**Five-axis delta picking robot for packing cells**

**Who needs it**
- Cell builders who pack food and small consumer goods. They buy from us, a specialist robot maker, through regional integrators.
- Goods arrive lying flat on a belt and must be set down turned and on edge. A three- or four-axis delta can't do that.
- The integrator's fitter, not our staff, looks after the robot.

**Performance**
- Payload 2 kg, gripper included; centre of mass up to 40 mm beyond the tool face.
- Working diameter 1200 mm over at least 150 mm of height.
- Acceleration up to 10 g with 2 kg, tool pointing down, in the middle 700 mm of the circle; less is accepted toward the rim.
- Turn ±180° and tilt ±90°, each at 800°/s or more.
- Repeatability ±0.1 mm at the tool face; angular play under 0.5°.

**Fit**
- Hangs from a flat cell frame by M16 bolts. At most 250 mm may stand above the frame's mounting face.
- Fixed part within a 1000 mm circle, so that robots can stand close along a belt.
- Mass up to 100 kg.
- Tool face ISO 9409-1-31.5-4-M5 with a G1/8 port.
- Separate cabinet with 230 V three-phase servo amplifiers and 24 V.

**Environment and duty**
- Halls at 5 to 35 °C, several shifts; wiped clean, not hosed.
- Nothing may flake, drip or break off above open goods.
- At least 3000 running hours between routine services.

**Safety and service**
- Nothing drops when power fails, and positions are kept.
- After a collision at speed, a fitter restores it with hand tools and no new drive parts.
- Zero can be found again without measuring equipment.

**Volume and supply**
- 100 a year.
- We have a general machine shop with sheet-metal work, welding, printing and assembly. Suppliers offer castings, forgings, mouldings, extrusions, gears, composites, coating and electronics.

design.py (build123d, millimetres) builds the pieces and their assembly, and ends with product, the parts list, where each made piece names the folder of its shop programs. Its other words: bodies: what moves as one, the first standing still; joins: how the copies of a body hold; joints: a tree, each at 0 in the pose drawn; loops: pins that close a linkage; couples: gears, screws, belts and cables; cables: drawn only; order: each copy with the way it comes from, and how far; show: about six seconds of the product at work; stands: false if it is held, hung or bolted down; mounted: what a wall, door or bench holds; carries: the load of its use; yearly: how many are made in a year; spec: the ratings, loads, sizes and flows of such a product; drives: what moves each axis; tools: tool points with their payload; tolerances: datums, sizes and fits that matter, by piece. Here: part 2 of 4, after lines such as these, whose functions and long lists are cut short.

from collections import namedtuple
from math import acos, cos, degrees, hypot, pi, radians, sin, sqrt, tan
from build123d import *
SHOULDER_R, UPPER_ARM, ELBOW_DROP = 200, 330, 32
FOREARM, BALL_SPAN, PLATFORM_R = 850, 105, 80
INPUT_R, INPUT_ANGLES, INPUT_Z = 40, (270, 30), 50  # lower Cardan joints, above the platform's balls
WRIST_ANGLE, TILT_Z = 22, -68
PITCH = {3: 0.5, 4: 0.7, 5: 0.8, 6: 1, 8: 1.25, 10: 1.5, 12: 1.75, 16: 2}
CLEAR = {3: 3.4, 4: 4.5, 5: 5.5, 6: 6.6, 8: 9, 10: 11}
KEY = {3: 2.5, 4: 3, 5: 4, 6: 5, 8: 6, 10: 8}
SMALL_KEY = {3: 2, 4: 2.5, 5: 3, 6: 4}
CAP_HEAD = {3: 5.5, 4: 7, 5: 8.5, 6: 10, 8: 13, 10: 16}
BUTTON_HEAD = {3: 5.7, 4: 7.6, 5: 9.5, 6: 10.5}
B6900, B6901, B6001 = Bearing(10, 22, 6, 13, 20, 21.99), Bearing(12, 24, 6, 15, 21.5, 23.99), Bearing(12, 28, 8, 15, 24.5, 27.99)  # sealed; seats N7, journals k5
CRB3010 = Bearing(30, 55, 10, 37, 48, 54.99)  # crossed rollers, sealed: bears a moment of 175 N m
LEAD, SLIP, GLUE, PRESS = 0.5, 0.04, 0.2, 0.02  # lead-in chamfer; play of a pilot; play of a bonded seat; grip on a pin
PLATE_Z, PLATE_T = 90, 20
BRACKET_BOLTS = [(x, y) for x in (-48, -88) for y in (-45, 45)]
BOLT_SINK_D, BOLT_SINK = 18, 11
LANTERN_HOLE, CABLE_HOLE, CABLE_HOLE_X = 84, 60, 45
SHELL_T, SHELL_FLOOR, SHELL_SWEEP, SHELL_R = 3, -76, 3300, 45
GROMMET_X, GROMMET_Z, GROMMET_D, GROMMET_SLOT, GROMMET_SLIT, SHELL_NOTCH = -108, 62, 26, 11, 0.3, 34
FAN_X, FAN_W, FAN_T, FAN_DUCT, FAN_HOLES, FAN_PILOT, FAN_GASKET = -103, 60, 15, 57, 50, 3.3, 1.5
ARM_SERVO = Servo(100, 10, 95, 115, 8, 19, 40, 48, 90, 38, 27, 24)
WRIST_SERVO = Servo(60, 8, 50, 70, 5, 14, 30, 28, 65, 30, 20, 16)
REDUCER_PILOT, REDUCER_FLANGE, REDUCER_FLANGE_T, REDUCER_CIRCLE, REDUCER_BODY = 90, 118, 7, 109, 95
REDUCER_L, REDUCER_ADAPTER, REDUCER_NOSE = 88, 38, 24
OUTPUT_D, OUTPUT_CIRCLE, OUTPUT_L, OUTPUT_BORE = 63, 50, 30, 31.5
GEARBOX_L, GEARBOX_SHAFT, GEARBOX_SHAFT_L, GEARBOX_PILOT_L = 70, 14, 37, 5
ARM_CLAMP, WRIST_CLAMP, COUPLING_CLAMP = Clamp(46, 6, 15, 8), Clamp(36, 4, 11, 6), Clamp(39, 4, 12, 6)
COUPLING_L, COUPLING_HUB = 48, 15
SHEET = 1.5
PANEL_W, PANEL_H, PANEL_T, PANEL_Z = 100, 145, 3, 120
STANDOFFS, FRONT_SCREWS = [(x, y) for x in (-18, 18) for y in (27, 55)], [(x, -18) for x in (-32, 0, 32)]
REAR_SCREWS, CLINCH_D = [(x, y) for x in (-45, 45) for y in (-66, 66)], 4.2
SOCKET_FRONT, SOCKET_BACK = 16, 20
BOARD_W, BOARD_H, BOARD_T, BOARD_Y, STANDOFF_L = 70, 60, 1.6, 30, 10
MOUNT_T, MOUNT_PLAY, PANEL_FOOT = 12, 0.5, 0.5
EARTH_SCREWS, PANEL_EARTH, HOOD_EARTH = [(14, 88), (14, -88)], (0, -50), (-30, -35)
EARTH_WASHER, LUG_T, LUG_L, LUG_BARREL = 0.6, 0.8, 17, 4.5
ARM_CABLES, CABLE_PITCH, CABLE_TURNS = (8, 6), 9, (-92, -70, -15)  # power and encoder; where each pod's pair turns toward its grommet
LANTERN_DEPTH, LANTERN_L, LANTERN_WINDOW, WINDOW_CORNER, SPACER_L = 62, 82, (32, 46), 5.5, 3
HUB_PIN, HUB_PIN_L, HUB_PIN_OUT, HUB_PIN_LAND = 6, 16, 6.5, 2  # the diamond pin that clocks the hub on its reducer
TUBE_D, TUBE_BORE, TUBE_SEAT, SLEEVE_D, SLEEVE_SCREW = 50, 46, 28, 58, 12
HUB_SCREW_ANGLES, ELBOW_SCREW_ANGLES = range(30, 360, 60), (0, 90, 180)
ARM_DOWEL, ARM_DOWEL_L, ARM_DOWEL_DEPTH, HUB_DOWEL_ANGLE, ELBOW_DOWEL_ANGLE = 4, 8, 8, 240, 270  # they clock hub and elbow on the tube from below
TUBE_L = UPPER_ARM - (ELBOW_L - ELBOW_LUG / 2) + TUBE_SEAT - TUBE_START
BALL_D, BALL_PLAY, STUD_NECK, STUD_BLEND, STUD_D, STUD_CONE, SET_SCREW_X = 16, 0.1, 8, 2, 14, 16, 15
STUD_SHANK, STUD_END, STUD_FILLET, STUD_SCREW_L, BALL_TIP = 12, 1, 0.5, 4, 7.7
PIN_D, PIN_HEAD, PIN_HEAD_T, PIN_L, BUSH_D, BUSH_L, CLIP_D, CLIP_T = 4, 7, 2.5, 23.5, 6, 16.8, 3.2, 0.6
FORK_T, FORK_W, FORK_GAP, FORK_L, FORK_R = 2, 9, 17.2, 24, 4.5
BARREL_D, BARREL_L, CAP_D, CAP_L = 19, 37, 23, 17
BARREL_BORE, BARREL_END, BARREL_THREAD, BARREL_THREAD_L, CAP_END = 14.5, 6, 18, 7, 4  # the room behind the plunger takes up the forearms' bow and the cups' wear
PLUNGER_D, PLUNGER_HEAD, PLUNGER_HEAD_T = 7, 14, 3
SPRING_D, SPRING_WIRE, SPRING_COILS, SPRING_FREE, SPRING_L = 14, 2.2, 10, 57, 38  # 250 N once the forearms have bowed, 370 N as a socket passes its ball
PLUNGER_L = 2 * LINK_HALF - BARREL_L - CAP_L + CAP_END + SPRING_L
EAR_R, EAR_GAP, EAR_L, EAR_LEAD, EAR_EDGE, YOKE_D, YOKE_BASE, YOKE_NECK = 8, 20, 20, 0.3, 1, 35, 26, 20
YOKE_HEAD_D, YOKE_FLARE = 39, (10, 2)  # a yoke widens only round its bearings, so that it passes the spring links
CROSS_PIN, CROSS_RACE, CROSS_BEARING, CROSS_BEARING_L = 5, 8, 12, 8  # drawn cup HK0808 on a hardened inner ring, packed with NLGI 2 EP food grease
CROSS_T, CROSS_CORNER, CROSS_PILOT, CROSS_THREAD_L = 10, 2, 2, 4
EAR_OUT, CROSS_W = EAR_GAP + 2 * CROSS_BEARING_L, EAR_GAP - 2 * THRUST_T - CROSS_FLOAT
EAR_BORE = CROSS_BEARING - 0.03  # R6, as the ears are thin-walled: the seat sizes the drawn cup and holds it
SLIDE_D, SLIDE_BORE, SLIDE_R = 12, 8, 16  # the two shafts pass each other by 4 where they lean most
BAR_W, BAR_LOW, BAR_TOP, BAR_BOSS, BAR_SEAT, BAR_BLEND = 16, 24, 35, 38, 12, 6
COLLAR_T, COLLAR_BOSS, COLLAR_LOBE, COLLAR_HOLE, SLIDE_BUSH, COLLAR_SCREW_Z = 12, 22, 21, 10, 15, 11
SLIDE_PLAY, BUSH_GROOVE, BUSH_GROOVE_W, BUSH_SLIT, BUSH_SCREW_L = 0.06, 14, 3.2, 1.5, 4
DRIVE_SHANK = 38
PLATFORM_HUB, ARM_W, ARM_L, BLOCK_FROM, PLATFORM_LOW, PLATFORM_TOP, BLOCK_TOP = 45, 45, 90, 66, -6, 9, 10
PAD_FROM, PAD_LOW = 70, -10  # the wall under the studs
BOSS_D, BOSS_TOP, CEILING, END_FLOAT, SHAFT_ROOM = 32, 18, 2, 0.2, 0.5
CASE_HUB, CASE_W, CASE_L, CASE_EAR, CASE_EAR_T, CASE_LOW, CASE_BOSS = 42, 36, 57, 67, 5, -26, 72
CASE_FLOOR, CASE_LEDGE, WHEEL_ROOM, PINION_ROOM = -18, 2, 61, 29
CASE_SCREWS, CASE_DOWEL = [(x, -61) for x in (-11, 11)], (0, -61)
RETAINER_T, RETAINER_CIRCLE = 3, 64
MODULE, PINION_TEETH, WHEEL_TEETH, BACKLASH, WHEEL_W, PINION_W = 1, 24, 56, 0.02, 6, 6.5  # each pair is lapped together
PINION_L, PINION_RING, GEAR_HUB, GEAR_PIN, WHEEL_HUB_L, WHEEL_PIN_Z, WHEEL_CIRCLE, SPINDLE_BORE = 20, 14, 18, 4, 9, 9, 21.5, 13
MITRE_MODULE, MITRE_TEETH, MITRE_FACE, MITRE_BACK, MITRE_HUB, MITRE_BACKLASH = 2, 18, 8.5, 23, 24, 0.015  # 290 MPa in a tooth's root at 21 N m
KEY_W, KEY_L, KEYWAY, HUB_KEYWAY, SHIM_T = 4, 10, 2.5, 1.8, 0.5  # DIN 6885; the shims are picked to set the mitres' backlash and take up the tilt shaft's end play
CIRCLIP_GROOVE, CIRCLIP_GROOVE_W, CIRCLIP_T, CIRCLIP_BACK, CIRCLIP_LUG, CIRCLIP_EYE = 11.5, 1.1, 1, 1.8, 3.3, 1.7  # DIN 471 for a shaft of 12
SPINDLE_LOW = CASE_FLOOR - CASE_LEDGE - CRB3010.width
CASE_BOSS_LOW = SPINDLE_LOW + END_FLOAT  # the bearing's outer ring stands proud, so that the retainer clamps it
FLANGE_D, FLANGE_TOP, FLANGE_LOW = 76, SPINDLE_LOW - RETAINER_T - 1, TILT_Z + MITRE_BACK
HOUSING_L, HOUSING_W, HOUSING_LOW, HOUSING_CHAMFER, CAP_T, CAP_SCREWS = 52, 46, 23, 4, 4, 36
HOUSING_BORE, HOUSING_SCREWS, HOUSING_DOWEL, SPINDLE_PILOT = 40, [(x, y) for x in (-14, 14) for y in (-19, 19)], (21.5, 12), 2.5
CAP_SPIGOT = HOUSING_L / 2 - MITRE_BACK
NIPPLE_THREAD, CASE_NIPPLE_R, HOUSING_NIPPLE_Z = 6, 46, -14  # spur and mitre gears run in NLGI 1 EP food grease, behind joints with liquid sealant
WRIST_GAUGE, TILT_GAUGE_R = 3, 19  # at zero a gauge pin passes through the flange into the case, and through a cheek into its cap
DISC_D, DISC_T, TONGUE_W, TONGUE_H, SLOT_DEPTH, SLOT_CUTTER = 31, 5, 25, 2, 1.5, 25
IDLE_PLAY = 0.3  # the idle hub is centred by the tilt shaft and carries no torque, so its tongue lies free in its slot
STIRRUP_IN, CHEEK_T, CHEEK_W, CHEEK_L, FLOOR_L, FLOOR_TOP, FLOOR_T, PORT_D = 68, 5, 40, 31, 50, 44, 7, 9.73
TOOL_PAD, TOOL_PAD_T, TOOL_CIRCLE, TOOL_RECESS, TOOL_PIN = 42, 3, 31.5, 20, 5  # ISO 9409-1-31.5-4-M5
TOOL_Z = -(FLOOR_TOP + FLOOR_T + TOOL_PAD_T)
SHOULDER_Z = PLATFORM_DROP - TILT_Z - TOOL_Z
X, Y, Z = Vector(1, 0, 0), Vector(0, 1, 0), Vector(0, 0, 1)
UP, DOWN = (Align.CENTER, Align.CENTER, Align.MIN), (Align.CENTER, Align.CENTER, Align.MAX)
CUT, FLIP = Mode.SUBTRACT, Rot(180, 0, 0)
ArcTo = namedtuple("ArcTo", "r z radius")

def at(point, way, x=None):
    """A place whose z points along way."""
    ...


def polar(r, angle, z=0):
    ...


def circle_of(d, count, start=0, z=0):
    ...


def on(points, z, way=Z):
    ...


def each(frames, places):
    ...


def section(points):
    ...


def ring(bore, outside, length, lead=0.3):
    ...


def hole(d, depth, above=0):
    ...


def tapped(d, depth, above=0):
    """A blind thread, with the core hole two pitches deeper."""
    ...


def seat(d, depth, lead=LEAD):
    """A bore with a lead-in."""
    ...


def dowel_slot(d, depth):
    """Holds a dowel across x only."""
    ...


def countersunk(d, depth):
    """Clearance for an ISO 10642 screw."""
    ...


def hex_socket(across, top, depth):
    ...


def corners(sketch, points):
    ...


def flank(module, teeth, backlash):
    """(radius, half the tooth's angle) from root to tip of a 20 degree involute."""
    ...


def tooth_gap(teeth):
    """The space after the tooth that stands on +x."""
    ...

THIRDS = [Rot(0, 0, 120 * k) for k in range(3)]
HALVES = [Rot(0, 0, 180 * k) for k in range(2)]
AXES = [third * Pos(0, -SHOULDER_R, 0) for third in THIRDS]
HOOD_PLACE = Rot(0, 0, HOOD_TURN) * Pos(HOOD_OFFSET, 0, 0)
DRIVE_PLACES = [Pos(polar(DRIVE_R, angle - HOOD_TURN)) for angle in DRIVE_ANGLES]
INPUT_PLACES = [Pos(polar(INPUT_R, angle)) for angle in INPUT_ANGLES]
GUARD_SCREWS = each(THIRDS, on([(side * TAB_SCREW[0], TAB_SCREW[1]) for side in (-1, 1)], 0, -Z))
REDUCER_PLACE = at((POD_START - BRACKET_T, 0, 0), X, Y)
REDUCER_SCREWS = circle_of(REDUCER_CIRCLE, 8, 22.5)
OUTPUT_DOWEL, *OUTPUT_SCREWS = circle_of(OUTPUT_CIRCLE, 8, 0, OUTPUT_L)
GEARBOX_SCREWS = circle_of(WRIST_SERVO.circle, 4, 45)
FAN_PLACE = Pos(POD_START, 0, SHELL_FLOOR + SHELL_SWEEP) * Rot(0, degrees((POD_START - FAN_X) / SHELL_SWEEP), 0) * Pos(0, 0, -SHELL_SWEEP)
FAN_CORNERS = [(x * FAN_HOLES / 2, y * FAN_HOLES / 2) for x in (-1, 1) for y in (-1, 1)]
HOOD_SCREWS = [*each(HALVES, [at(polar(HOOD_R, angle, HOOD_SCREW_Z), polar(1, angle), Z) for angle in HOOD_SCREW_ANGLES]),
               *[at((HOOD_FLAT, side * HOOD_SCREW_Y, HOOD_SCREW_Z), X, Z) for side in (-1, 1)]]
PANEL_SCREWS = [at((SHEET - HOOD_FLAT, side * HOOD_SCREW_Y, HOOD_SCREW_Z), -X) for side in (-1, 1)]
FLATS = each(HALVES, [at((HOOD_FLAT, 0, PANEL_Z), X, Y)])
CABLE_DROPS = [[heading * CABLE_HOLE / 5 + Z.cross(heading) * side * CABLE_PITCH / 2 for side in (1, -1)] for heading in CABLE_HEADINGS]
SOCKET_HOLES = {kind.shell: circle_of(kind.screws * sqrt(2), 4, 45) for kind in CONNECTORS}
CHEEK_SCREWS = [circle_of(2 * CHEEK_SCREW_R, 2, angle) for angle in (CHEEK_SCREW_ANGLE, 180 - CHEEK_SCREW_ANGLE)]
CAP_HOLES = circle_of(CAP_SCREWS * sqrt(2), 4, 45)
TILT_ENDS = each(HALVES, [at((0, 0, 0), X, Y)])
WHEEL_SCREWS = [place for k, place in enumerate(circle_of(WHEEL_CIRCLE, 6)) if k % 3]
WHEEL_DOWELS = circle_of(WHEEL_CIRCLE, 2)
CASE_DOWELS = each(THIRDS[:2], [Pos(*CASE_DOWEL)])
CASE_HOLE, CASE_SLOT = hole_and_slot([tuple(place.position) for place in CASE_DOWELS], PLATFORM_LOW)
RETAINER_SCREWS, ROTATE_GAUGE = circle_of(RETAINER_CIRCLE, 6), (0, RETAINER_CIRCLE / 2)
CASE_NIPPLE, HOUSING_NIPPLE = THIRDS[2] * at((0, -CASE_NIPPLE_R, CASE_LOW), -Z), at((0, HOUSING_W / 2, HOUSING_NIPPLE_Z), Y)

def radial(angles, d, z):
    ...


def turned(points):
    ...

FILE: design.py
def make_spring_fork():
    """A strip bent to a U; the origin is on the pivot."""
    with BuildPart() as part:
        with BuildSketch() as strip:
            for inset, mode in ((0, Mode.ADD), (FORK_T, CUT)):
                with BuildSketch(mode=mode) as side:
                    with Locations((-FORK_W, 0)):
                        Rectangle(FORK_W + FORK_L - inset, FORK_GAP + 2 * (FORK_T - inset), align=(Align.MIN, Align.CENTER))
                    fillet(side.vertices().group_by(Axis.X)[-1], FORK_R + FORK_T - inset)
        extrude(amount=FORK_W / 2, both=True)
        with BuildSketch(Plane.XZ):
            with Locations((FORK_L, 0)):
                SlotCenterToCenter(2 * FORK_L, FORK_W)
        extrude(amount=FORK_GAP, both=True, mode=Mode.INTERSECT)
        with Locations(at((0, FORK_GAP, 0), Y)):
            hole(PIN_D, 2 * FORK_GAP)
        with Locations(at((FORK_L, 0, 0), X)):
            hole(CLEAR[4], 2 * FORK_T)
    return part.part


BARREL_TOP = BARREL_L + BARREL_THREAD_L
BARREL = [(BARREL_BORE / 2, BARREL_TOP), (BARREL_THREAD / 2, BARREL_TOP, 0.6), (BARREL_THREAD / 2, BARREL_L + 2), (BARREL_THREAD / 2 - 0.7, BARREL_L + 2),
          (BARREL_THREAD / 2 - 0.7, BARREL_L), (BARREL_D / 2, BARREL_L), (BARREL_D / 2, 0, 1.5), (2, 0), (2, BARREL_END), (BARREL_BORE / 2, BARREL_END)]
CAP_THREAD_L = BARREL_THREAD_L + 2
SPRING_CAP = [(PLUNGER_D / 2 + 0.1, CAP_L), (CAP_D / 2 - 4, CAP_L), ArcTo(CAP_D / 2, CAP_L - 4, 4), (CAP_D / 2, 0, LEAD), (BARREL_THREAD / 2, 0),
              (BARREL_THREAD / 2, CAP_THREAD_L), (BARREL_THREAD / 2 - 0.5, CAP_THREAD_L), (BARREL_THREAD / 2 - 0.5, CAP_L - CAP_END),
              (PLUNGER_D / 2 + 0.1, CAP_L - CAP_END)]
PLUNGER = [(0, PLUNGER_L + PLUNGER_HEAD_T), (PLUNGER_HEAD / 2, PLUNGER_L + PLUNGER_HEAD_T, LEAD), (PLUNGER_HEAD / 2, PLUNGER_L),
           (PLUNGER_D / 2, PLUNGER_L), (PLUNGER_D / 2, 0, 0.3), (0, 0)]


def make_spring_barrel():
    return turned(BARREL)


def make_spring_cap():
    return turned(SPRING_CAP)


def make_spring_plunger():
    with BuildPart() as part:
        revolve(section(PLUNGER), Axis.Z)
        with Locations(Rot(180, 0, 0)):
            tapped(4, 8)
    return part.part


def tube(bore, outside, length):
    with BuildPart() as part:
        with BuildSketch():
            Circle(outside / 2)
            Circle(bore / 2, mode=CUT)
        extrude(amount=length)
    return part.part


def make_link_spring():
    """The room that the coil takes, as fitted."""
    return tube(SPRING_D - 2 * SPRING_WIRE, SPRING_D, SPRING_L)


# ---------------------------------------------------------------- sliding shafts
EAR_MOUTHS = each(HALVES, [at((EAR_OUT / 2, 0, 0), X)])


def ears():
    """The two ears of a Cardan yoke: the origin is the joint's centre, the pin lies along x. Their chamfers let them pass the other yoke's ears."""
    with BuildPart() as part:
        with BuildSketch(Plane.YZ):
            Circle(EAR_R)
            Rectangle(2 * EAR_R, EAR_L, align=(Align.CENTER, Align.MIN))
        extrude(amount=EAR_OUT / 2, both=True)
        with BuildSketch() as gap:
            Rectangle(EAR_GAP, 2 * EAR_R)
            with Locations(each(HALVES, [Pos(0, EAR_R)])):
                Trapezoid(EAR_GAP + 2 * EAR_EDGE, EAR_EDGE, 45, rotation=180, align=(Align.CENTER, Align.MIN))
        extrude(gap.sketch, EAR_L, both=True, mode=CUT)
        with Locations(EAR_MOUTHS):
            seat(EAR_BORE, EAR_OUT / 2, EAR_LEAD)
    return part.part


DRIVE_SHOULDER = PLATE_Z + PLATE_T - LANTERN_L
INPUT_SHOULDER, INPUT_STEP, INPUT_END = INPUT_Z - CEILING - B6901.width, INPUT_Z - CASE_FLOOR - END_FLOAT, INPUT_Z - CASE_FLOOR + B6900.width
PINION_PIN_Z = CEILING - PINION_L / 2
SHANK_R, SHOULDER_RING = B6900.bore / 2, B6900.inner_shoulder / 2
SHAFT_R, SHAFT_RING = B6901.bore / 2, B6901.inner_shoulder / 2
YOKE_HEAD = [(YOKE_D / 2, YOKE_FLARE[0]), (YOKE_HEAD_D / 2, YOKE_FLARE[1]), (YOKE_HEAD_D / 2, -EAR_R), (0, -EAR_R)]
DRIVE_YOKE = [(0, DRIVE_SHOULDER + DRIVE_SHANK), (SHANK_R, DRIVE_SHOULDER + DRIVE_SHANK, LEAD), (SHANK_R, DRIVE_SHOULDER),
              (SHOULDER_RING, DRIVE_SHOULDER), (SHOULDER_RING, YOKE_BASE), (YOKE_D / 2, YOKE_BASE, 1), *YOKE_HEAD]
INPUT_YOKE = [(0, INPUT_END), (SHANK_R, INPUT_END, LEAD), (SHANK_R, INPUT_STEP), (SHAFT_R, INPUT_STEP, 0.3), (SHAFT_R, INPUT_SHOULDER),
              (SHAFT_RING, INPUT_SHOULDER), (SHAFT_RING, INPUT_SHOULDER - 2), (YOKE_NECK / 2, INPUT_SHOULDER - 2, LEAD),
              (YOKE_NECK / 2, YOKE_BASE + 5), (YOKE_D / 2, YOKE_BASE - 2), *YOKE_HEAD]


def cross_hole(z, d=GEAR_PIN):
    with Locations(at((GEAR_HUB, 0, z), X)):
        hole(d, 2 * GEAR_HUB)


def turned_yoke(profile):
    """A turned blank, of whose head only the ears are left."""
    with BuildPart() as part:
        add(ears())
        with Locations((0, 0, EAR_L)):
            Cylinder(YOKE_HEAD_D / 2, profile[0][1], align=UP)
        revolve(section(profile), Axis.Z, mode=Mode.INTERSECT)
    return part.part


def make_drive_yoke():
    return turned_yoke(DRIVE_YOKE)


def make_input_yoke():
    """Its shank carries the upper bearing and the pinion, and steps down for the lower bearing."""
    with BuildPart() as part:
        add(turned_yoke(INPUT_YOKE))
        cross_hole(INPUT_Z - PINION_PIN_Z, GEAR_PIN - PRESS)
    return part.part


CROSS_ARMS = [at(polar(CROSS_W / 2, angle), polar(1, angle)) for angle in (0, 180, 90, 270)]


def make_cross():
    """Slides in between the thrust washers of a yoke; two shoulder screws then clamp the bearings' inner rings to it, and free the shaft again."""
    with BuildPart() as part:
        with BuildSketch() as block:
            Rectangle(CROSS_W, CROSS_W)
            chamfer(block.vertices(), CROSS_CORNER)
        extrude(amount=CROSS_T / 2, both=True)
        chamfer(part.edges().filter_by(Plane.XY), LEAD)
        with Locations(CROSS_ARMS):
            hole(CROSS_PIN, CROSS_PILOT + 0.2)
            hole(4, CROSS_PILOT + CROSS_THREAD_L + 1.2)
            hole(4 - PITCH[4], CROSS_W / 2)
    return part.part


def shaft_hub(angle):
    """A yoke with a bar that takes two rods; angle lies between bar and pin."""
    with BuildPart() as part:
        add(ears())
        with Locations((0, 0, EAR_L)):
            Box(EAR_OUT, 2 * EAR_R, YOKE_BASE - EAR_L, align=UP)
        with BuildSketch(Plane.XY.offset(BAR_LOW)):
            SlotCenterToCenter(2 * SLIDE_R if angle else EAR_OUT, BAR_W, rotation=angle)
        extrude(amount=BAR_TOP - BAR_LOW)
        if angle:
            with BuildSketch(Plane.XY.offset(BAR_LOW)) as web:
                Rectangle(EAR_OUT, 2 * EAR_R)
                Rectangle(BAR_W, 2 * SLIDE_R)
                fillet(corners(web, [(x * BAR_W / 2, y * EAR_R) for x in (-1, 1) for y in (-1, 1)]), BAR_BLEND)
            extrude(amount=YOKE_BASE - BAR_LOW)
        with Locations(circle_of(2 * SLIDE_R, 2, angle, BAR_BOSS)):
            Cylinder(BAR_W / 2, BAR_BOSS - BAR_TOP, align=DOWN)
            seat(SLIDE_D + GLUE / 2, BAR_SEAT)
    return part.part


def make_upper_hub():
    return shaft_hub(0)


def make_lower_hub():
    return shaft_hub(90)


COLLAR_RODS, COLLAR_BUSHES = circle_of(2 * SLIDE_R, 2), each(HALVES, [Pos(0, SLIDE_R)])
COLLAR_SCREWS = radial((90, 270), 2 * (SLIDE_R + BUSH_SCREW_L) + BUSH_GROOVE, COLLAR_SCREW_Z)


def make_collar():
    """Bonded to one pair of rods, it guides the other pair."""
    with BuildPart() as part:
        with BuildSketch() as plate:
            RegularPolygon(SLIDE_R + COLLAR_LOBE / sqrt(2), 4)
            fillet(plate.vertices(), COLLAR_LOBE / 2)
            Circle(COLLAR_HOLE / 2, mode=CUT)
        extrude(amount=COLLAR_T)
        with Locations(each([Pos(0, 0, COLLAR_BOSS)], COLLAR_BUSHES)):
            Cylinder(COLLAR_LOBE / 2, COLLAR_BOSS - COLLAR_T, align=DOWN)
            seat(SLIDE_BUSH, COLLAR_BOSS)
        with Locations(each([Pos(0, 0, COLLAR_T)], COLLAR_RODS)):
            seat(SLIDE_D + GLUE / 2, COLLAR_T)
        with Locations(COLLAR_SCREWS):
            hole(3, 5)
    return part.part


BUSH_BLANK = ring(SLIDE_D + SLIDE_PLAY, SLIDE_BUSH, COLLAR_BOSS)
BUSH_GROOVE_ENDS = (COLLAR_SCREW_Z + BUSH_GROOVE_W / 2, COLLAR_SCREW_Z - BUSH_GROOVE_W / 2)
SLIDE_BUSH_RING = [*BUSH_BLANK[:2], (BUSH_BLANK[1][0], BUSH_GROOVE_ENDS[0]), *[(BUSH_GROOVE / 2, z) for z in BUSH_GROOVE_ENDS],
                   (BUSH_BLANK[1][0], BUSH_GROOVE_ENDS[1]), *BUSH_BLANK[2:]]


def make_slide_bush():
    """Its groove takes the tip of a set screw. With that undone it slides out of the collar, and its slit lets it spring off the rod."""
    with BuildPart() as part:
        revolve(section(SLIDE_BUSH_RING), Axis.Z)
        Box(BUSH_SLIT, SLIDE_BUSH, COLLAR_BOSS, align=(Align.CENTER, Align.MAX, Align.MIN), mode=CUT)
    return part.part


# ---------------------------------------------------------------- platform and wrist
def star(hub_r, width, length, corner):
    roots, tips = ([(third * Pos(side * width / 2, -y)).position for third in THIRDS for side in (-1, 1)] for y in (sqrt(hub_r**2 - width**2 / 4), length))
    with BuildSketch() as sketch:
        with Locations(Rot(0, 0, -90)):
            Circle(hub_r)
        with Locations(THIRDS):
            Rectangle(width, length, align=(Align.CENTER, Align.MAX))
        fillet(corners(sketch, tips), corner)
        fillet(corners(sketch, roots), 7)
    return sketch.sketch


def gear_room():
    with BuildSketch() as sketch:
        Circle(WHEEL_ROOM / 2)
        with Locations(circle_of(2 * INPUT_R, 3, INPUT_ANGLES[0])):
            Circle(PINION_ROOM / 2)
    return sketch.sketch


PLATFORM_STUD_SEATS = each(THIRDS, [at((side * ARM_W / 2, -PLATFORM_R, 0), X * side) for side in (-1, 1)])
PLATFORM_SET_SCREWS = each(THIRDS, [at((side * SET_SCREW_X, -ARM_L, 0), -Y) for side in (-1, 1)])
TILT_WHEEL_Z = CEILING - 1 - WHEEL_W
TOP_BEARING_Z = TILT_WHEEL_Z + WHEEL_W + WHEEL_HUB_L + END_FLOAT


def make_platform():
    with BuildPart() as part:
        extrude(Pos(0, 0, PAD_LOW) * star(PLATFORM_HUB, ARM_W, ARM_L, 1), BLOCK_TOP - PAD_LOW)
        with BuildSketch(Plane.XY.offset(PAD_LOW)):
            RegularPolygon(PAD_FROM, 3, major_radius=False, rotation=90)
        extrude(amount=PLATFORM_LOW - PAD_LOW, mode=CUT)
        with BuildSketch(Plane.XY.offset(PLATFORM_TOP)):
            RegularPolygon(BLOCK_FROM, 3, major_radius=False, rotation=90)
        extrude(amount=BLOCK_TOP, mode=CUT)
        Cylinder(BOSS_D / 2, BOSS_TOP, align=UP)
        extrude(Pos(0, 0, PLATFORM_LOW) * gear_room(), CEILING - PLATFORM_LOW, mode=CUT)
        ceiling = at((0, 0, CEILING), -Z)
        with Locations(each(INPUT_PLACES, [ceiling])):
            seat(B6901.seat, B6901.width)
            hole(B6901.outer_shoulder, BLOCK_TOP)
        with Locations(ceiling):
            seat(B6901.seat, TOP_BEARING_Z + B6901.width - CEILING)
            hole(B6901.outer_shoulder, TOP_BEARING_Z + B6901.width + SHAFT_ROOM - CEILING)
        with Locations(each(THIRDS, on(CASE_SCREWS, PLATFORM_LOW, -Z))):
            tapped(4, 9)
        with Locations(each(CASE_DOWELS, [at((0, 0, PLATFORM_LOW), -Z)])):
            hole(4 - PRESS, 7)
        with Locations(PLATFORM_STUD_SEATS):
            seat(STUD_SHANK, ARM_W / 2)
        with Locations(PLATFORM_SET_SCREWS):
            hole(4, ARM_L - PLATFORM_R)
    return part.part


def make_gear_case():
    with BuildPart() as part:
        extrude(Pos(0, 0, PLATFORM_LOW) * star(CASE_HUB, CASE_W, CASE_EAR, 4), -CASE_EAR_T)
        extrude(Pos(0, 0, PLATFORM_LOW) * star(CASE_HUB, CASE_W, CASE_L, 8), CASE_LOW - PLATFORM_LOW)
        with Locations((0, 0, CASE_BOSS_LOW)):
            Cylinder(CASE_BOSS / 2, CASE_LOW - CASE_BOSS_LOW, align=UP)
        extrude(Pos(0, 0, CASE_FLOOR) * gear_room(), PLATFORM_LOW - CASE_FLOOR, mode=CUT)
        with Locations(at((0, 0, CASE_BOSS_LOW), -Z)):
            seat(CRB3010.seat, CRB3010.width - END_FLOAT)
            hole(CRB3010.outer_shoulder, CASE_FLOOR - CASE_BOSS_LOW)
        with Locations(each(RETAINER_SCREWS, [at((0, 0, CASE_BOSS_LOW), -Z)])):
            tapped(3, 6)
        with Locations(on([ROTATE_GAUGE], CASE_BOSS_LOW, -Z)):
            hole(WRIST_GAUGE, 6)
        with Locations(CASE_NIPPLE):
            hole(NIPPLE_THREAD, CASE_FLOOR - CASE_LOW)
        with Locations(each(INPUT_PLACES, [Pos(0, 0, CASE_FLOOR)])):
            seat(B6900.seat, B6900.width)
            hole(B6900.outer_shoulder, B6900.width + 1)
        with Locations(each(THIRDS, on(CASE_SCREWS, PLATFORM_LOW))):
            hole(CLEAR[4], CASE_EAR_T)
        with Locations(CASE_HOLE):
            hole(4, CASE_EAR_T)
        with Locations(CASE_SLOT):
            dowel_slot(4, CASE_EAR_T)
    return part.part


def make_bearing_retainer():
    """Holds the spindle bearing's outer ring against the case's ledge."""
    with BuildPart() as part:
        with BuildSketch():
            Circle(CASE_BOSS / 2)
            Circle(CRB3010.outer_shoulder / 2, mode=CUT)
        extrude(amount=RETAINER_T)
        with Locations(each(RETAINER_SCREWS, [FLIP])):
            countersunk(3, RETAINER_T)
        with Locations(on([ROTATE_GAUGE], RETAINER_T)):
            hole(CLEAR[WRIST_GAUGE], RETAINER_T)
    return part.part


def tip_r(teeth):
    return MODULE * (teeth + 2) / 2


RIM_L = CASE_LEDGE + 1
PINION = [(SHAFT_R, PINION_L - END_FLOAT, 0.3), (PINION_RING / 2, PINION_L - END_FLOAT), (PINION_RING / 2, PINION_L - 1), (GEAR_HUB / 2, PINION_L - 1),
          (GEAR_HUB / 2, 1.5 + PINION_W), ArcTo(GEAR_HUB / 2 + 0.5, 1 + PINION_W, -0.5), (tip_r(PINION_TEETH), 1 + PINION_W), (tip_r(PINION_TEETH), 1),
          (PINION_RING / 2, 1), (PINION_RING / 2, END_FLOAT), (SHAFT_R, END_FLOAT, 0.3)]
TILT_WHEEL = [(SHAFT_R, WHEEL_W + WHEEL_HUB_L, 0.3), (SHAFT_RING, WHEEL_W + WHEEL_HUB_L), (SHAFT_RING, WHEEL_W + WHEEL_HUB_L - 0.5),
              (GEAR_HUB / 2, WHEEL_W + WHEEL_HUB_L - 0.5), (GEAR_HUB / 2, WHEEL_W + 0.5), ArcTo(GEAR_HUB / 2 + 0.5, WHEEL_W, -0.5),
              (tip_r(WHEEL_TEETH), WHEEL_W), (tip_r(WHEEL_TEETH), 0), (SHAFT_R, 0, 0.3)]
ROTATE_WHEEL = [(SPINDLE_BORE / 2, WHEEL_W), (tip_r(WHEEL_TEETH), WHEEL_W), (tip_r(WHEEL_TEETH), 0), (CRB3010.inner_shoulder / 2, 0),
                (CRB3010.inner_shoulder / 2, -RIM_L), (CRB3010.bore / 2, -RIM_L, 0.3), (CRB3010.bore / 2, 0), (SPINDLE_BORE / 2, 0)]


def spur_gear(blank, teeth):
    gap = extrude(tooth_gap(teeth), PINION_L, dir=Z, mode=Mode.PRIVATE)
    with BuildPart() as part:
        revolve(section(blank), Axis.Z)
        with PolarLocations(0, teeth):
            add(gap, mode=CUT)
    return part.part


def make_pinion():
    """One piece for both inputs: teeth down it drives the rotate wheel, teeth up the tilt wheel."""
    with BuildPart() as part:
        add(spur_gear(PINION, PINION_TEETH))
        cross_hole(PINION_L / 2)
    return part.part


def make_tilt_wheel():
    with BuildPart() as part:
        add(spur_gear(TILT_WHEEL, WHEEL_TEETH))
        cross_hole(WHEEL_PIN_Z)
    return part.part


def make_rotate_wheel():
    """Its rim clamps the spindle bearing's inner ring; the bearing comes preloaded. The recess centres it, and two dowels drive it in radial slots."""
    with BuildPart() as part:
        add(spur_gear(ROTATE_WHEEL, WHEEL_TEETH))
        with Locations(each([Pos(0, 0, WHEEL_W)], WHEEL_SCREWS)):
            countersunk(3, WHEEL_W)
        with Locations(each([Pos(0, 0, WHEEL_W)], WHEEL_DOWELS)):
            dowel_slot(3, WHEEL_W)
    return part.part


ROTATE_WHEEL_Z = CASE_FLOOR - CASE_LEDGE + RIM_L
SPINDLE_TOP, SCREW_SINK = ROTATE_WHEEL_Z - END_FLOAT, 4
SPINDLE = [(SPINDLE_BORE / 2, SPINDLE_TOP), (CRB3010.bore / 2, SPINDLE_TOP, 0.3), (CRB3010.bore / 2, SPINDLE_LOW), (CRB3010.inner_shoulder / 2, SPINDLE_LOW),
           (CRB3010.inner_shoulder / 2, FLANGE_TOP), (FLANGE_D / 2, FLANGE_TOP, 1), (FLANGE_D / 2, FLANGE_LOW, 1), ((HOUSING_BORE - SLIP) / 2, FLANGE_LOW),
           ((HOUSING_BORE - SLIP) / 2, FLANGE_LOW - SPINDLE_PILOT, LEAD), (B6001.seat / 2, FLANGE_LOW - SPINDLE_PILOT, LEAD), (B6001.seat / 2, FLANGE_LOW + B6001.width),
           (B6001.outer_shoulder / 2, FLANGE_LOW + B6001.width), (B6001.outer_shoulder / 2, FLANGE_LOW + B6001.width + 1),
           (SPINDLE_BORE / 2, FLANGE_LOW + B6001.width + 1)]


def make_spindle():
    with BuildPart() as part:
        revolve(section(SPINDLE), Axis.Z)
        with Locations(each([Pos(0, 0, SPINDLE_TOP)], WHEEL_SCREWS)):
            tapped(3, 8)
        with Locations(each([Pos(0, 0, SPINDLE_TOP)], WHEEL_DOWELS)):
            hole(3 - PRESS, 6)
        with Locations(on(HOUSING_SCREWS, FLANGE_TOP)):
            hole(CLEAR[3], FLANGE_TOP - FLANGE_LOW)
            hole(6, SCREW_SINK)
        with Locations(on([HOUSING_DOWEL], FLANGE_TOP)):
            hole(3 - PRESS, FLANGE_TOP - FLANGE_LOW)
        with Locations(on([ROTATE_GAUGE], FLANGE_TOP)):
            hole(WRIST_GAUGE, FLANGE_TOP - FLANGE_LOW)
    return part.part


MITRE_R = MITRE_MODULE * MITRE_TEETH / 2
MITRE_FRONT = MITRE_R - MITRE_FACE / sqrt(2)
SHAFT_LOW, SHAFT_TOP = TILT_Z + MITRE_BACK - SHIM_T - KEY_L - 3, TOP_BEARING_Z + B6901.width
CENTRE_SHAFT = [(0, SHAFT_TOP), (SHAFT_R, SHAFT_TOP, LEAD), (SHAFT_R, SHAFT_LOW, LEAD), (0, SHAFT_LOW)]
KEY_SEAT = at((SHAFT_R - KEYWAY, 0, MITRE_BACK - SHIM_T - KEY_L / 2), X, Z)  # from a mitre gear's apex


def make_key():
    with BuildPart() as part:
        with BuildSketch():
            SlotOverall(KEY_L, KEY_W)
        extrude(amount=KEY_W)
    return part.part


def make_centre_shaft():
    with BuildPart() as part:
        revolve(section(CENTRE_SHAFT), Axis.Z)
        cross_hole(TILT_WHEEL_Z + WHEEL_PIN_Z, GEAR_PIN - PRESS)
        add(Pos(0, 0, TILT_Z) * KEY_SEAT * make_key(), mode=CUT)
    return part.part

def housing_outline(top):
    with BuildSketch() as sketch:
        with Locations((0, -HOUSING_LOW)):
            Rectangle(HOUSING_W, HOUSING_LOW + top, align=(Align.CENTER, Align.MIN))
        chamfer(sketch.vertices().group_by(Axis.Y)[0], HOUSING_CHAMFER)
    return sketch.sketch


def make_wrist_housing():
    """The origin is where the two wrist axes cross."""
    with BuildPart() as part:
        extrude(Plane.YZ * housing_outline(MITRE_BACK), HOUSING_L / 2, both=True)
        with Locations(each(TILT_ENDS, [Pos(0, 0, HOUSING_L / 2)])):
            seat(HOUSING_BORE, HOUSING_L / 2)
            with Locations(CAP_HOLES):
                tapped(3, 7)
        with Locations((0, 0, MITRE_BACK)):
            seat(HOUSING_BORE, MITRE_BACK)
        with Locations(on(HOUSING_SCREWS, MITRE_BACK)):
            tapped(3, 6)
        with Locations(on([HOUSING_DOWEL], MITRE_BACK)):
            hole(3, 4.5)
        with Locations(HOUSING_NIPPLE):
            hole(NIPPLE_THREAD, HOUSING_W / 2)
    return part.part


def make_bearing_cap():
    """Along z from the face that lies on the housing."""
    with BuildPart() as part:
        extrude(housing_outline(MITRE_BACK - 1), CAP_T)
        Cylinder((HOUSING_BORE - SLIP) / 2, CAP_SPIGOT, align=DOWN)
        chamfer(part.edges().group_by(Axis.Z)[0], LEAD)
        with Locations(at((0, 0, -CAP_SPIGOT), -Z)):
            seat(B6901.seat, B6901.width)
            hole(B6901.outer_shoulder, CAP_SPIGOT + CAP_T)
        with Locations(each([Pos(0, 0, CAP_T)], CAP_HOLES)):
            countersunk(3, CAP_T)
        with Locations((0, -TILT_GAUGE_R, CAP_T)):
            hole(WRIST_GAUGE, CAP_T - 1.5)
    return part.part


CHEEK_IN = STIRRUP_IN / 2
DISC_OUT, DISC_BOSS = CHEEK_IN + SLOT_DEPTH, MITRE_BACK + B6901.width
DISC = [(DISC_D / 2, DISC_OUT, LEAD), (DISC_D / 2, DISC_OUT - DISC_T), (SHAFT_RING, DISC_OUT - DISC_T), (SHAFT_RING, DISC_BOSS)]
CIRCLIP_Z = SHIM_T - MITRE_BACK  # with its shim it bears on the idle bearing, so that no thrust draws the mitre gear into its mate
CIRCLIP_FLANKS = (CIRCLIP_Z + CIRCLIP_T, CIRCLIP_Z + CIRCLIP_T - CIRCLIP_GROOVE_W)
TILT_SHAFT = [(0, DISC_OUT), *DISC, (SHAFT_R, DISC_BOSS), (SHAFT_R, CIRCLIP_FLANKS[0]), *[(CIRCLIP_GROOVE / 2, z) for z in CIRCLIP_FLANKS],
              (SHAFT_R, CIRCLIP_FLANKS[1]), (SHAFT_R, -DISC_OUT, LEAD), (0, -DISC_OUT)]
IDLE_HUB = [(SHAFT_R, DISC_OUT), *DISC, (SHAFT_R, DISC_BOSS, 0.3)]
MITRE_TURN = 90  # the key of the tilt shaft's gear lies on top


def tongue(screws, play):
    """Two flats on a disc, which lie in the slot of a cheek, and the threads for the cheek's screws."""
    with Locations((0, 0, DISC_OUT)):
        with Locations([(side * (TONGUE_W - play + DISC_D) / 2, 0) for side in (-1, 1)]):
            Box(DISC_D, DISC_D, TONGUE_H, align=DOWN, mode=CUT)
        with Locations(screws):
            hole(4, DISC_T)


def make_tilt_shaft():
    with BuildPart() as part:
        revolve(section(TILT_SHAFT), Axis.Z)
        with Locations(Pos(0, 0, DISC_OUT), at((0, 0, -DISC_OUT), -Z)):
            tapped(4, 7)
        tongue(CHEEK_SCREWS[0], SLIP)
        add(Rot(0, 0, MITRE_TURN) * KEY_SEAT * make_key(), mode=CUT)
    return part.part


def make_idle_hub():
    with BuildPart() as part:
        revolve(section(IDLE_HUB), Axis.Z)
        tongue(CHEEK_SCREWS[1], IDLE_PLAY)
    return part.part


STIRRUP_SCREWS = [end * Pos(0, 0, CHEEK_IN + CHEEK_T) * place for end, screws in zip(TILT_ENDS, CHEEK_SCREWS) for place in (Pos(), *screws)]
SLOT_X, SLOT_LOW = DISC_OUT - SLOT_CUTTER / 2, -DISC_D / 2


def make_stirrup():
    """The origin is on the tilt axis."""
    outer, floor = CHEEK_IN + CHEEK_T, -FLOOR_TOP - FLOOR_T
    with BuildPart() as part:
        with BuildSketch(Plane.XZ) as side:
            Polygon((0, TOOL_Z), (TOOL_PAD / 2, TOOL_Z), (FLOOR_L / 2, floor), (outer, -CHEEK_L), (outer, CHEEK_W), (CHEEK_IN, CHEEK_W),
                    (CHEEK_IN, 1 - CHEEK_L), (FLOOR_L / 2 - 2, -FLOOR_TOP), (0, -FLOOR_TOP), align=None)
            fillet(corners(side, [(CHEEK_IN, 1 - CHEEK_L), (FLOOR_L / 2 - 2, -FLOOR_TOP)]), 5.5)
            mirror(about=Plane.YZ)
        extrude(amount=CHEEK_W / 2, both=True)
        with BuildSketch(Plane.YZ):
            Circle(CHEEK_W / 2)
            Rectangle(CHEEK_W, -TOOL_Z, align=(Align.CENTER, Align.MAX))
        extrude(amount=outer, both=True, mode=Mode.INTERSECT)
        with BuildSketch(Plane.XZ):  # a slot in each cheek, open at the top
            with Locations([(side * SLOT_X, SLOT_LOW + CHEEK_W / 2) for side in (-1, 1)]):
                SlotCenterToCenter(CHEEK_W, SLOT_CUTTER, rotation=90)
        extrude(amount=TONGUE_W / 2, both=True, mode=CUT)
        with Locations(STIRRUP_SCREWS):
            hole(CLEAR[4], CHEEK_T)
        with Locations(at((outer, 0, -TILT_GAUGE_R), X)):
            hole(WRIST_GAUGE, CHEEK_T)
        with Locations(at((0, 0, TOOL_Z), -Z, X)):
            hole(PORT_D, FLOOR_T + TOOL_PAD_T)  # G1/8 for the hose's elbow, from above; the tool seals in the recess
            seat(TOOL_RECESS, 3)
            with Locations(circle_of(TOOL_CIRCLE, 4, 45)):
                tapped(5, 6)
            with Locations(Pos(TOOL_CIRCLE / 2, 0)):
                hole(TOOL_PIN, 6)
    return part.part


# ---------------------------------------------------------------- bought units
def servo_outline(servo):
    with BuildSketch() as sketch:
        Rectangle(servo.frame, servo.frame)
        with Locations(circle_of(servo.circle + servo.screw, 4, 45)):
            RectangleRounded(2.8 * servo.screw, 2.8 * servo.screw, servo.screw, mode=CUT)
    return sketch.sketch


def servo_plugs(servo):
    """The mouths of the power plug and of the encoder plug; both look toward the flange."""
    high = servo.frame / 2 + servo.plug / 2
    return [(side * servo.plug * 0.6, high, -z) for side, z in ((-1, servo.stator_l - servo.plug), (1, servo.stator_l + servo.brake_l))]


def servo_stator(servo):
    """Flange, frame and winding; the origin is on the flange, the shaft points along z."""
    with BuildPart() as part:
        extrude(servo_outline(servo), -servo.stator_l)
        with BuildSketch():
            RectangleRounded(servo.frame, servo.frame, 4)
        extrude(amount=-servo.flange)
        Cylinder((servo.pilot - SLIP) / 2, 3, align=UP)
        with Locations(servo_plugs(servo)[0]):
            Box(servo.plug, servo.plug, servo.plug, align=DOWN)
        hole(servo.shaft + 0.05, servo.stator_l, 3)
        with Locations((0, 0, -2 * servo.flange)):
            hole(servo.rotor + 1, servo.stator_l - 3 * servo.flange)
        with Locations(circle_of(servo.circle, 4, 45)):
            hole(CLEAR[servo.screw], servo.flange)
    return part.part


def servo_brake(servo):
    with BuildPart() as part:
        extrude(Pos(0, 0, -servo.stator_l) * servo_outline(servo), -servo.brake_l)
        with Locations((0, 0, -servo.stator_l)):
            hole(servo.shaft + 2, servo.brake_l)
            with Locations((0, 0, -6)):
                hole(0.7 * servo.frame + 2, 5)
    return part.part


def servo_encoder(servo):
    with BuildPart() as part:
        start = -servo.stator_l - servo.brake_l
        extrude(Pos(0, 0, start) * servo_outline(servo), -servo.encoder_l)
        with Locations(servo_plugs(servo)[1]):
            Box(0.8 * servo.plug, servo.plug, servo.encoder_l, align=DOWN)
        with Locations((0, 0, start)):
            hole(0.6 * servo.frame, servo.encoder_l - 4)
    return part.part


def servo_rotor(servo):
    """Shaft with magnets, brake disc and code disc."""
    back = servo.stator_l + servo.brake_l
    with BuildPart() as part:
        with Locations((0, 0, servo.shaft_l)):
            Cylinder(servo.shaft / 2, servo.shaft_l + back + 8, align=DOWN)
        chamfer(part.edges().group_by(Axis.Z)[-1], LEAD)
        for d, top, length in ((servo.rotor, 2 * servo.flange + 0.2, servo.stator_l - 3 * servo.flange - 0.4),
                               (0.7 * servo.frame, servo.stator_l + 6.5, 4), (0.5 * servo.frame, back + 7, 1)):
            with Locations((0, 0, -top)):
                Cylinder(d / 2, length, align=DOWN)
    return part.part


def clamp_screw(clamp, z):
    return at((clamp.offset, clamp.seat, z), Y)


def clamp_slit(clamp, z, length):
    """Slits a hub along x and seats a screw across the slit."""
    with Locations((0, 0, z)):
        Box(clamp.d, 1.5, length, align=(Align.MIN, Align.CENTER, Align.CENTER), mode=CUT)
    with Locations(clamp_screw(clamp, z)):
        hole(CAP_HEAD[clamp.screw] + 0.6, 0, clamp.d)
        hole(CLEAR[clamp.screw], clamp.seat)
        hole(clamp.screw, clamp.d)


CLAMP_Z, CLAMP_L = 16, 20


def reducer_input(servo, clamp, length, reach):
    """Clamp hub and sun shaft; the origin is on the reducer's flange."""
    with BuildPart() as part:
        with Locations((0, 0, CLAMP_Z - CLAMP_L / 2 - length)):
            Cylinder(clamp.d / 2, CLAMP_L, align=UP)
            Cylinder(servo.shaft / 2 + 3, servo.shaft_l, align=UP)
            Cylinder(servo.shaft / 2 - 2, length - reach - CLAMP_Z + CLAMP_L / 2, align=UP)
        with Locations(at((0, 0, CLAMP_Z - CLAMP_L / 2 - length), -Z)):
            seat(servo.shaft, servo.shaft_l - 5)
        clamp_slit(clamp, CLAMP_Z - length, CLAMP_L)
    return part.part


def motor_side(servo, clamp, length):
    """Cuts the motor's pilot, the room for the clamp hub, the key's way to it and the motor's threads."""
    with Locations(at((0, 0, -length), -Z, X)):
        seat(servo.pilot, 4)
        hole(clamp.d + 8, CLAMP_Z + CLAMP_L / 2 + 1)
        hole(servo.shaft + 6.05, servo.shaft_l + 7)
        hole(servo.shaft - 3, length)
        with Locations(circle_of(servo.circle, 4, 45)):
            hole(servo.screw, 2.5 * servo.screw)
    with Locations(clamp_screw(clamp, CLAMP_Z - length)):
        hole(CAP_HEAD[clamp.screw] + 2, 0, servo.frame)


CARRIER_D, CARRIER_L = 76, 34


def make_reducer_housing():
    with BuildPart() as part:
        Cylinder((REDUCER_PILOT - SLIP) / 2, REDUCER_NOSE, align=UP)
        Cylinder(REDUCER_FLANGE / 2, REDUCER_FLANGE_T, align=DOWN)
        Cylinder(REDUCER_BODY / 2, REDUCER_L, align=DOWN)
        with BuildSketch(Plane.XY.offset(-REDUCER_L)):
            RectangleRounded(ARM_SERVO.frame + 2, ARM_SERVO.frame + 2, 5)
        extrude(amount=REDUCER_ADAPTER)
        motor_side(ARM_SERVO, ARM_CLAMP, REDUCER_L)
        with Locations((0, 0, REDUCER_NOSE)):
            hole(OUTPUT_D + 0.5, REDUCER_NOSE)
        Cylinder((CARRIER_D + 0.05) / 2, CARRIER_L + 0.1, mode=CUT)
        with Locations(REDUCER_SCREWS):
            hole(5, REDUCER_FLANGE_T)
    return part.part


def make_reducer_output():
    with BuildPart() as part:
        Cylinder((OUTPUT_D - 0.02) / 2, OUTPUT_L, align=UP)
        Cylinder(CARRIER_D / 2, CARRIER_L)
        with Locations((0, 0, OUTPUT_L)):
            hole(OUTPUT_BORE, 8)
        with Locations(OUTPUT_SCREWS):
            hole(6, 11)
        with Locations(OUTPUT_DOWEL):
            hole(6, 7)
    return part.part


GEARBOX_CARRIER, GEARBOX_CARRIER_L = 40, 26


def make_gearbox_housing():
    with BuildPart() as part:
        with BuildSketch():
            RectangleRounded(WRIST_SERVO.frame, WRIST_SERVO.frame, 4)
        extrude(amount=-GEARBOX_L)
        Cylinder((WRIST_SERVO.pilot - SLIP) / 2, GEARBOX_PILOT_L, align=UP)
        motor_side(WRIST_SERVO, WRIST_CLAMP, GEARBOX_L)
        hole(GEARBOX_SHAFT + 0.05, GEARBOX_CARRIER_L, GEARBOX_PILOT_L)
        with Locations((0, 0, -1.95)):
            hole(GEARBOX_CARRIER + 0.05, GEARBOX_CARRIER_L + 0.1)
        with Locations(GEARBOX_SCREWS):
            hole(5, 13)
    return part.part


def make_gearbox_output():
    with BuildPart() as part:
        with Locations((0, 0, -2)):
            Cylinder(GEARBOX_SHAFT / 2, GEARBOX_SHAFT_L + 2, align=UP)
            Cylinder(GEARBOX_CARRIER / 2, GEARBOX_CARRIER_L, align=DOWN)
        chamfer(part.edges().group_by(Axis.Z)[-1], LEAD)
    return part.part


COUPLING_SCREW_Z = (COUPLING_HUB / 2, COUPLING_L - COUPLING_HUB / 2)


def make_coupling():
    """Two clamp hubs, two disc packs and a spacer."""
    with BuildPart() as part:
        Cylinder(COUPLING_CLAMP.d / 2 - 5, COUPLING_L, align=UP)
        for z, length in ((0, COUPLING_HUB), (COUPLING_HUB + 4, COUPLING_L - 2 * COUPLING_HUB - 8), (COUPLING_L - COUPLING_HUB, COUPLING_HUB)):
            with Locations((0, 0, z)):
                Cylinder(COUPLING_CLAMP.d / 2, length, align=UP)
        with Locations((0, 0, COUPLING_L)):
            hole(B6900.bore, COUPLING_L)
            seat(GEARBOX_SHAFT, COUPLING_L - COUPLING_HUB - 1)
        for z in COUPLING_SCREW_Z:
            clamp_slit(COUPLING_CLAMP, z, COUPLING_HUB)
    return part.part


def make_mitre_gear():
    """The origin is the cone's apex. The teeth stand a quarter pitch off the keyway, so that two such gears mesh with their keys in one plane."""
    tip, root, small = MITRE_MODULE / sqrt(2), 1.4 * MITRE_MODULE / sqrt(2), MITRE_FRONT / MITRE_R
    bore_r, back = SHAFT_R - PRESS / 2, MITRE_BACK - SHIM_T
    blank = [(bore_r, back, 0.3), (MITRE_HUB / 2, back), (MITRE_HUB / 2, MITRE_R + root), (MITRE_R - root, MITRE_R + root), (MITRE_R + tip, MITRE_R - tip),
             ((MITRE_R + tip) * small, (MITRE_R - tip) * small), ((MITRE_R - root) * small, (MITRE_R + root) * small), (bore_r, (MITRE_R + root) * small)]
    virtual = MITRE_TEETH * sqrt(2)
    side = flank(MITRE_MODULE, virtual, MITRE_BACKLASH)
    side.append((side[-1][0] + 0.4, side[-1][1] - 0.5))
    gap = [polar(r, sign * (180 / virtual - half)) for sign in (-1, 1) for r, half in side[::sign]]
    back_cone = Plane((0, 0, 2 * MITRE_R), x_dir=(1, 0, -1), z_dir=(1, 0, 1))
    heel = [back_cone.from_local_coords(p) for p in gap]
    with BuildPart() as part:
        revolve(section(blank), Axis.Z)
        space = Solid.make_loft([Wire.make_polygon([p * share for p in heel]) for share in (1.05, 0.9 * small)], ruled=True)
        with Locations([Rot(0, 0, (k + 0.25) * 360 / MITRE_TEETH) for k in range(MITRE_TEETH)]):
            add(space, mode=CUT)
        Box(SHAFT_R + HUB_KEYWAY, KEY_W, back, align=(Align.MIN, Align.CENTER, Align.MIN), mode=CUT)
    return part.part


def make_arm_tube():
    with BuildPart() as part:
        add(tube(TUBE_BORE, TUBE_D, TUBE_L))
        inset = TUBE_SEAT - SLEEVE_SCREW
        with Locations(radial(HUB_SCREW_ANGLES, TUBE_D, inset) + radial(ELBOW_SCREW_ANGLES, TUBE_D, TUBE_L - inset)):
            hole(CLEAR[4], 4)
        inset = TUBE_SEAT - ARM_DOWEL_DEPTH
        with Locations(radial([HUB_DOWEL_ANGLE], TUBE_D, inset) + radial([ELBOW_DOWEL_ANGLE], TUBE_D, TUBE_L - inset)):
            hole(ARM_DOWEL, 4)
    return part.part


def make_flange_socket(kind):
    """Mounted from behind the panel, so that it comes off with its lead; the plug's nut runs on its shell, clear of the screws."""
    floor = SOCKET_FRONT - 12
    with BuildPart() as part:
        with BuildSketch():
            RectangleRounded(kind.flange, kind.flange, 3)
            with Locations(SOCKET_HOLES[kind.shell]):
                Circle(1.5, mode=CUT)
        extrude(amount=-3)
        Cylinder(kind.shell / 2, SOCKET_FRONT, align=UP)
        Cylinder(kind.shell / 2 - 1, SOCKET_BACK, align=DOWN)
        with Locations((0, 0, SOCKET_FRONT)):
            hole(kind.shell - 4, SOCKET_FRONT - floor)
        with Locations((0, kind.shell / 2 - 2, floor)):
            Box(2.5, 2, 10, align=UP)
        for circle, count in kind.pin_circles:
            with Locations(circle_of(circle, count, 0, floor)):
                Cylinder(min(1, 0.6 * circle / count), 8, align=UP)
    return part.part


def make_grommet():
    inner, neck, lip = GROMMET_D / 2 - 3, GROMMET_D / 2, GROMMET_D / 2 + 2.5
    with BuildPart() as part:
        revolve(section([(inner, 1.5), (lip, 1.5), (lip, 0), (neck, 0), (neck, -SHEET), (lip, -SHEET), (lip, -SHEET - 1.5), (inner, -SHEET - 1.5)]), Axis.Z)
        Box(GROMMET_D, GROMMET_SLIT, GROMMET_D, align=(Align.MIN, Align.CENTER, Align.CENTER), mode=CUT)
    return part.part


def make_fan_gasket():
    """It beds the fan on the free side of the formed shell."""
    with BuildPart() as part:
        with BuildSketch():
            RectangleRounded(FAN_W, FAN_W, 4)
            Circle(FAN_DUCT / 2, mode=CUT)
            with Locations(FAN_CORNERS):
                Circle(CLEAR[4] / 2, mode=CUT)
        extrude(amount=-FAN_GASKET)
    return part.part


def make_fan():
    with BuildPart() as part:
        with BuildSketch():
            RectangleRounded(FAN_W, FAN_W, 4)
            Circle(FAN_DUCT / 2, mode=CUT)
            with Locations(FAN_CORNERS):
                Circle(FAN_PILOT / 2, mode=CUT)
        extrude(amount=FAN_T)
        with Locations((0, 0, FAN_T)):
            Cylinder(FAN_DUCT / 4, FAN_T - 2, align=DOWN)
            for turn in (45, 135):
                Box(FAN_W, 3, 2, rotation=(0, 0, turn), align=DOWN)
        with Locations([Rot(0, 0, 360 * k / 7) * Pos(FAN_DUCT / 3, 0, FAN_T / 2) * Rot(40, 0, 0) for k in range(7)]):
            Box(FAN_DUCT / 4, 11, 1)
    return part.part


def make_grease_nipple():
    with BuildPart() as part:
        with BuildSketch():
            RegularPolygon(3.5, 6, major_radius=False)
        extrude(amount=3)
        Cylinder(NIPPLE_THREAD / 2, 6, align=DOWN)
        with Locations((0, 0, 3)):
            Cone(0.8, 2.5, 1.5, align=DOWN, mode=CUT)
    return part.part


def make_cable_insert():
    """Grips the arms' six cables where they leave the hood."""
    with BuildPart() as part:
        revolve(section([(0, 2), (CABLE_HOLE / 2 + 3, 2), (CABLE_HOLE / 2 + 3, 0), (CABLE_HOLE / 2 + 0.2, 0), (CABLE_HOLE / 2 + 0.2, -MOUNT_T, 1), (0, -MOUNT_T)]), Axis.Z)
        for pair in CABLE_DROPS:
            for drop, d in zip(pair, ARM_CABLES):
                with Locations(drop):
                    hole(d, MOUNT_T, 2)
    return part.part


# ---------------------------------------------------------------- standard parts
def shank(d, length):
    return [(d / 2, -length, 0.12 * d), (0, -length)]


def screw(head, d, length, key):
    with BuildPart() as part:
        revolve(section([*head, *shank(d, length)]), Axis.Z)
        hex_socket(key, head[0][1], 0.4 * d)
    return part.part


def cap_screw(d, length):
    return screw([(0, d), (CAP_HEAD[d] / 2, d, 0.1 * d), (CAP_HEAD[d] / 2, 0), (d / 2, 0)], d, length, KEY[d])


def button_screw(d, length):
    r = BUTTON_HEAD[d] / 2
    return screw([(0, 0.55 * d), (0.55 * r, 0.55 * d), ArcTo(r, 0.08 * d, 1.3 * r), (r, 0), (d / 2, 0)], d, length, SMALL_KEY[d])


def flat_screw(d, length):
    return screw([(0, 0), (1.12 * d, 0), (d / 2, -0.62 * d)], d, length, SMALL_KEY[d])


def tapping_screw(d, length):
    return turned([(0, 3.5), (2.6, 3.5), ArcTo(4, 2, 2), (4, 0), (d / 2, 0), (d / 2, 0.8 * d - length), (0.4, -length), (0, -length)])


def set_screw(d, length):
    return screw([(0, 0), (d / 2, 0)], d, length, d / 2)


CROSS_SHOULDER = CROSS_BEARING_L + CROSS_PILOT


def make_shoulder_screw():
    """Its head lies in the lip of the drawn cup, but doesn't seal the grease in."""
    head = [(0, 1.8), (CROSS_RACE / 2, 1.8, 0.4), (CROSS_RACE / 2, 0), (CROSS_PIN / 2, 0), (CROSS_PIN / 2, -CROSS_SHOULDER), (2, -CROSS_SHOULDER)]
    return screw(head, 4, CROSS_SHOULDER + CROSS_THREAD_L, 2.5)


def dowel(d, length):
    return turned([(0, length), (d / 2, length, 0.1 * d), (d / 2, 0, 0.1 * d), (0, 0)])


def make_diamond_pin():
    """Round where it is pressed in; the free end keeps two lands, which hold across x only."""
    r, land = HUB_PIN / 2, HUB_PIN_LAND / 2
    land_y = sqrt(r**2 - land**2)
    with BuildPart() as part:
        add(dowel(HUB_PIN, HUB_PIN_L))
        with BuildSketch():
            Polygon((land, r), (land, land_y), (r - 0.5, 0), (land, -land_y), (land, -r), (HUB_PIN, -r), (HUB_PIN, r), align=None)
            mirror(about=Plane.YZ)
        extrude(amount=HUB_PIN_OUT + LEAD, dir=Z, mode=CUT)
    return part.part


def nut(d, across, height):
    with BuildPart() as part:
        with BuildSketch():
            RegularPolygon(across / 2, 6, major_radius=False)
            Circle(d / 2, mode=CUT)
        extrude(amount=height)
    return part.part


def make_clinch_nut():
    return turned([(1.5, 1.5), (3.15, 1.5), (3.15, 0), (CLINCH_D / 2, 0), (CLINCH_D / 2, -0.9), (1.5, -0.9)])


def make_lug():
    with BuildPart() as part:
        with BuildSketch():
            Circle(5)
            Rectangle(LUG_L, LUG_BARREL - 1, align=(Align.MIN, Align.CENTER))
            Circle(5.3 / 2, mode=CUT)
        extrude(amount=LUG_T)
        with Locations(at((LUG_L, 0, LUG_BARREL / 2 + 0.1), X)):
            Cylinder(LUG_BARREL / 2, 8, align=DOWN)
    return part.part


def make_e_clip():
    with BuildPart() as part:
        with BuildSketch():
            Circle(3.5)
            Circle(CLIP_D / 2, mode=CUT)
            Rectangle(4, 2.7, align=(Align.MIN, Align.CENTER), mode=CUT)
        extrude(amount=CLIP_T)
    return part.part


def make_circlip():
    """As it sits in its groove, with the gap and the lugs toward -y."""
    r = CIRCLIP_GROOVE / 2
    eyes = [polar(r + CIRCLIP_LUG / 2, side * 18 - 90) for side in (-1, 1)]
    with BuildPart() as part:
        with BuildSketch():
            with Locations((0, CIRCLIP_BACK / 4)):
                Circle(r + 0.75 * CIRCLIP_BACK)
            with Locations(eyes):
                Circle(CIRCLIP_LUG / 2)
                Circle(CIRCLIP_EYE / 2, mode=CUT)
            Circle(r, mode=CUT)
            Rectangle(CIRCLIP_BACK, CIRCLIP_GROOVE, align=(Align.CENTER, Align.MAX), mode=CUT)
        extrude(amount=CIRCLIP_T)
    return part.part


def bearing_rings(bearing):
    track = bearing.bore + 0.32 * (bearing.outside - bearing.bore)
    return turned(ring(bearing.bore, track, bearing.width)), turned(ring(track + 0.1, bearing.outside, bearing.width))


def cross_bearing_rings():
    """The inner ring, and the cup with its needles, which lies flush in its ear; the origin is on the cross."""
    cup = [(r, z + (EAR_GAP - CROSS_W) / 2, lead) for r, z, lead in ring(CROSS_RACE + 0.1, CROSS_BEARING, CROSS_BEARING_L)]
    return tube(CROSS_PIN, CROSS_RACE, CROSS_BEARING_L), turned(cup)


BASE = Pos(0, 0, SHOULDER_Z)
UNDER_PLATE = BASE * Pos(0, 0, PLATE_Z)
HOOD = UNDER_PLATE * Pos(0, 0, PLATE_T) * HOOD_PLACE
FRONT_PANEL, REAR_FLAT = each([HOOD], FLATS)
REAR_PANEL = REAR_FLAT * Pos(0, 0, -SHEET - PANEL_T)
BOARD = FRONT_PANEL * Pos(0, BOARD_Y, PANEL_T - STANDOFF_L) * Rot(0, 180, 0)
EARTH_POINTS = [*[HOOD * at((x, y, MOUNT_T), Z, (0, -y, 0)) for x, y in EARTH_SCREWS],
                REAR_PANEL * at((*PANEL_EARTH, 0), -Z, Y), FRONT_PANEL * at((*HOOD_EARTH, -SHEET), -Z, -Y)]
CLINCH_NUTS = each([FRONT_PANEL], on(FRONT_SCREWS, -SHEET, -Z)) + each([REAR_PANEL], on(REAR_SCREWS, 0, -Z))
SHOULDERS = each([BASE], AXES)
BRACKET_HEADS = each(SHOULDERS, on(BRACKET_BOLTS, PLATE_Z + PLATE_T - BOLT_SINK))
GUARD_HEADS = each(each([UNDER_PLATE], GUARD_SCREWS), [Pos(0, 0, SHEET)])
HOOD_HEADS = each([HOOD], HOOD_SCREWS + PANEL_SCREWS)
REDUCERS = each(SHOULDERS, [REDUCER_PLACE])
REDUCER_BODIES = each(REDUCERS, HALVES[1:])  # a motor's clamp is reached from below, with the shell off
ARM_MOTORS = each(REDUCERS, [Pos(0, 0, -REDUCER_L)])
FANS = each(SHOULDERS, [FAN_PLACE * Pos(0, 0, SHELL_T + FAN_GASKET)])
LANTERNS = each([HOOD], DRIVE_PLACES)
GEARBOXES = each(LANTERNS, [at((0, 0, MOUNT_T), -Z, Y)])
WRIST_MOTORS = each(GEARBOXES, [Pos(0, 0, -GEARBOX_L)])
COUPLINGS = each(LANTERNS, [Pos(0, 0, SPACER_L - LANTERN_DEPTH) * Rot(0, 0, -90)])
ELBOWS = each(SHOULDERS, [Pos(0, -UPPER_ARM, 0)])
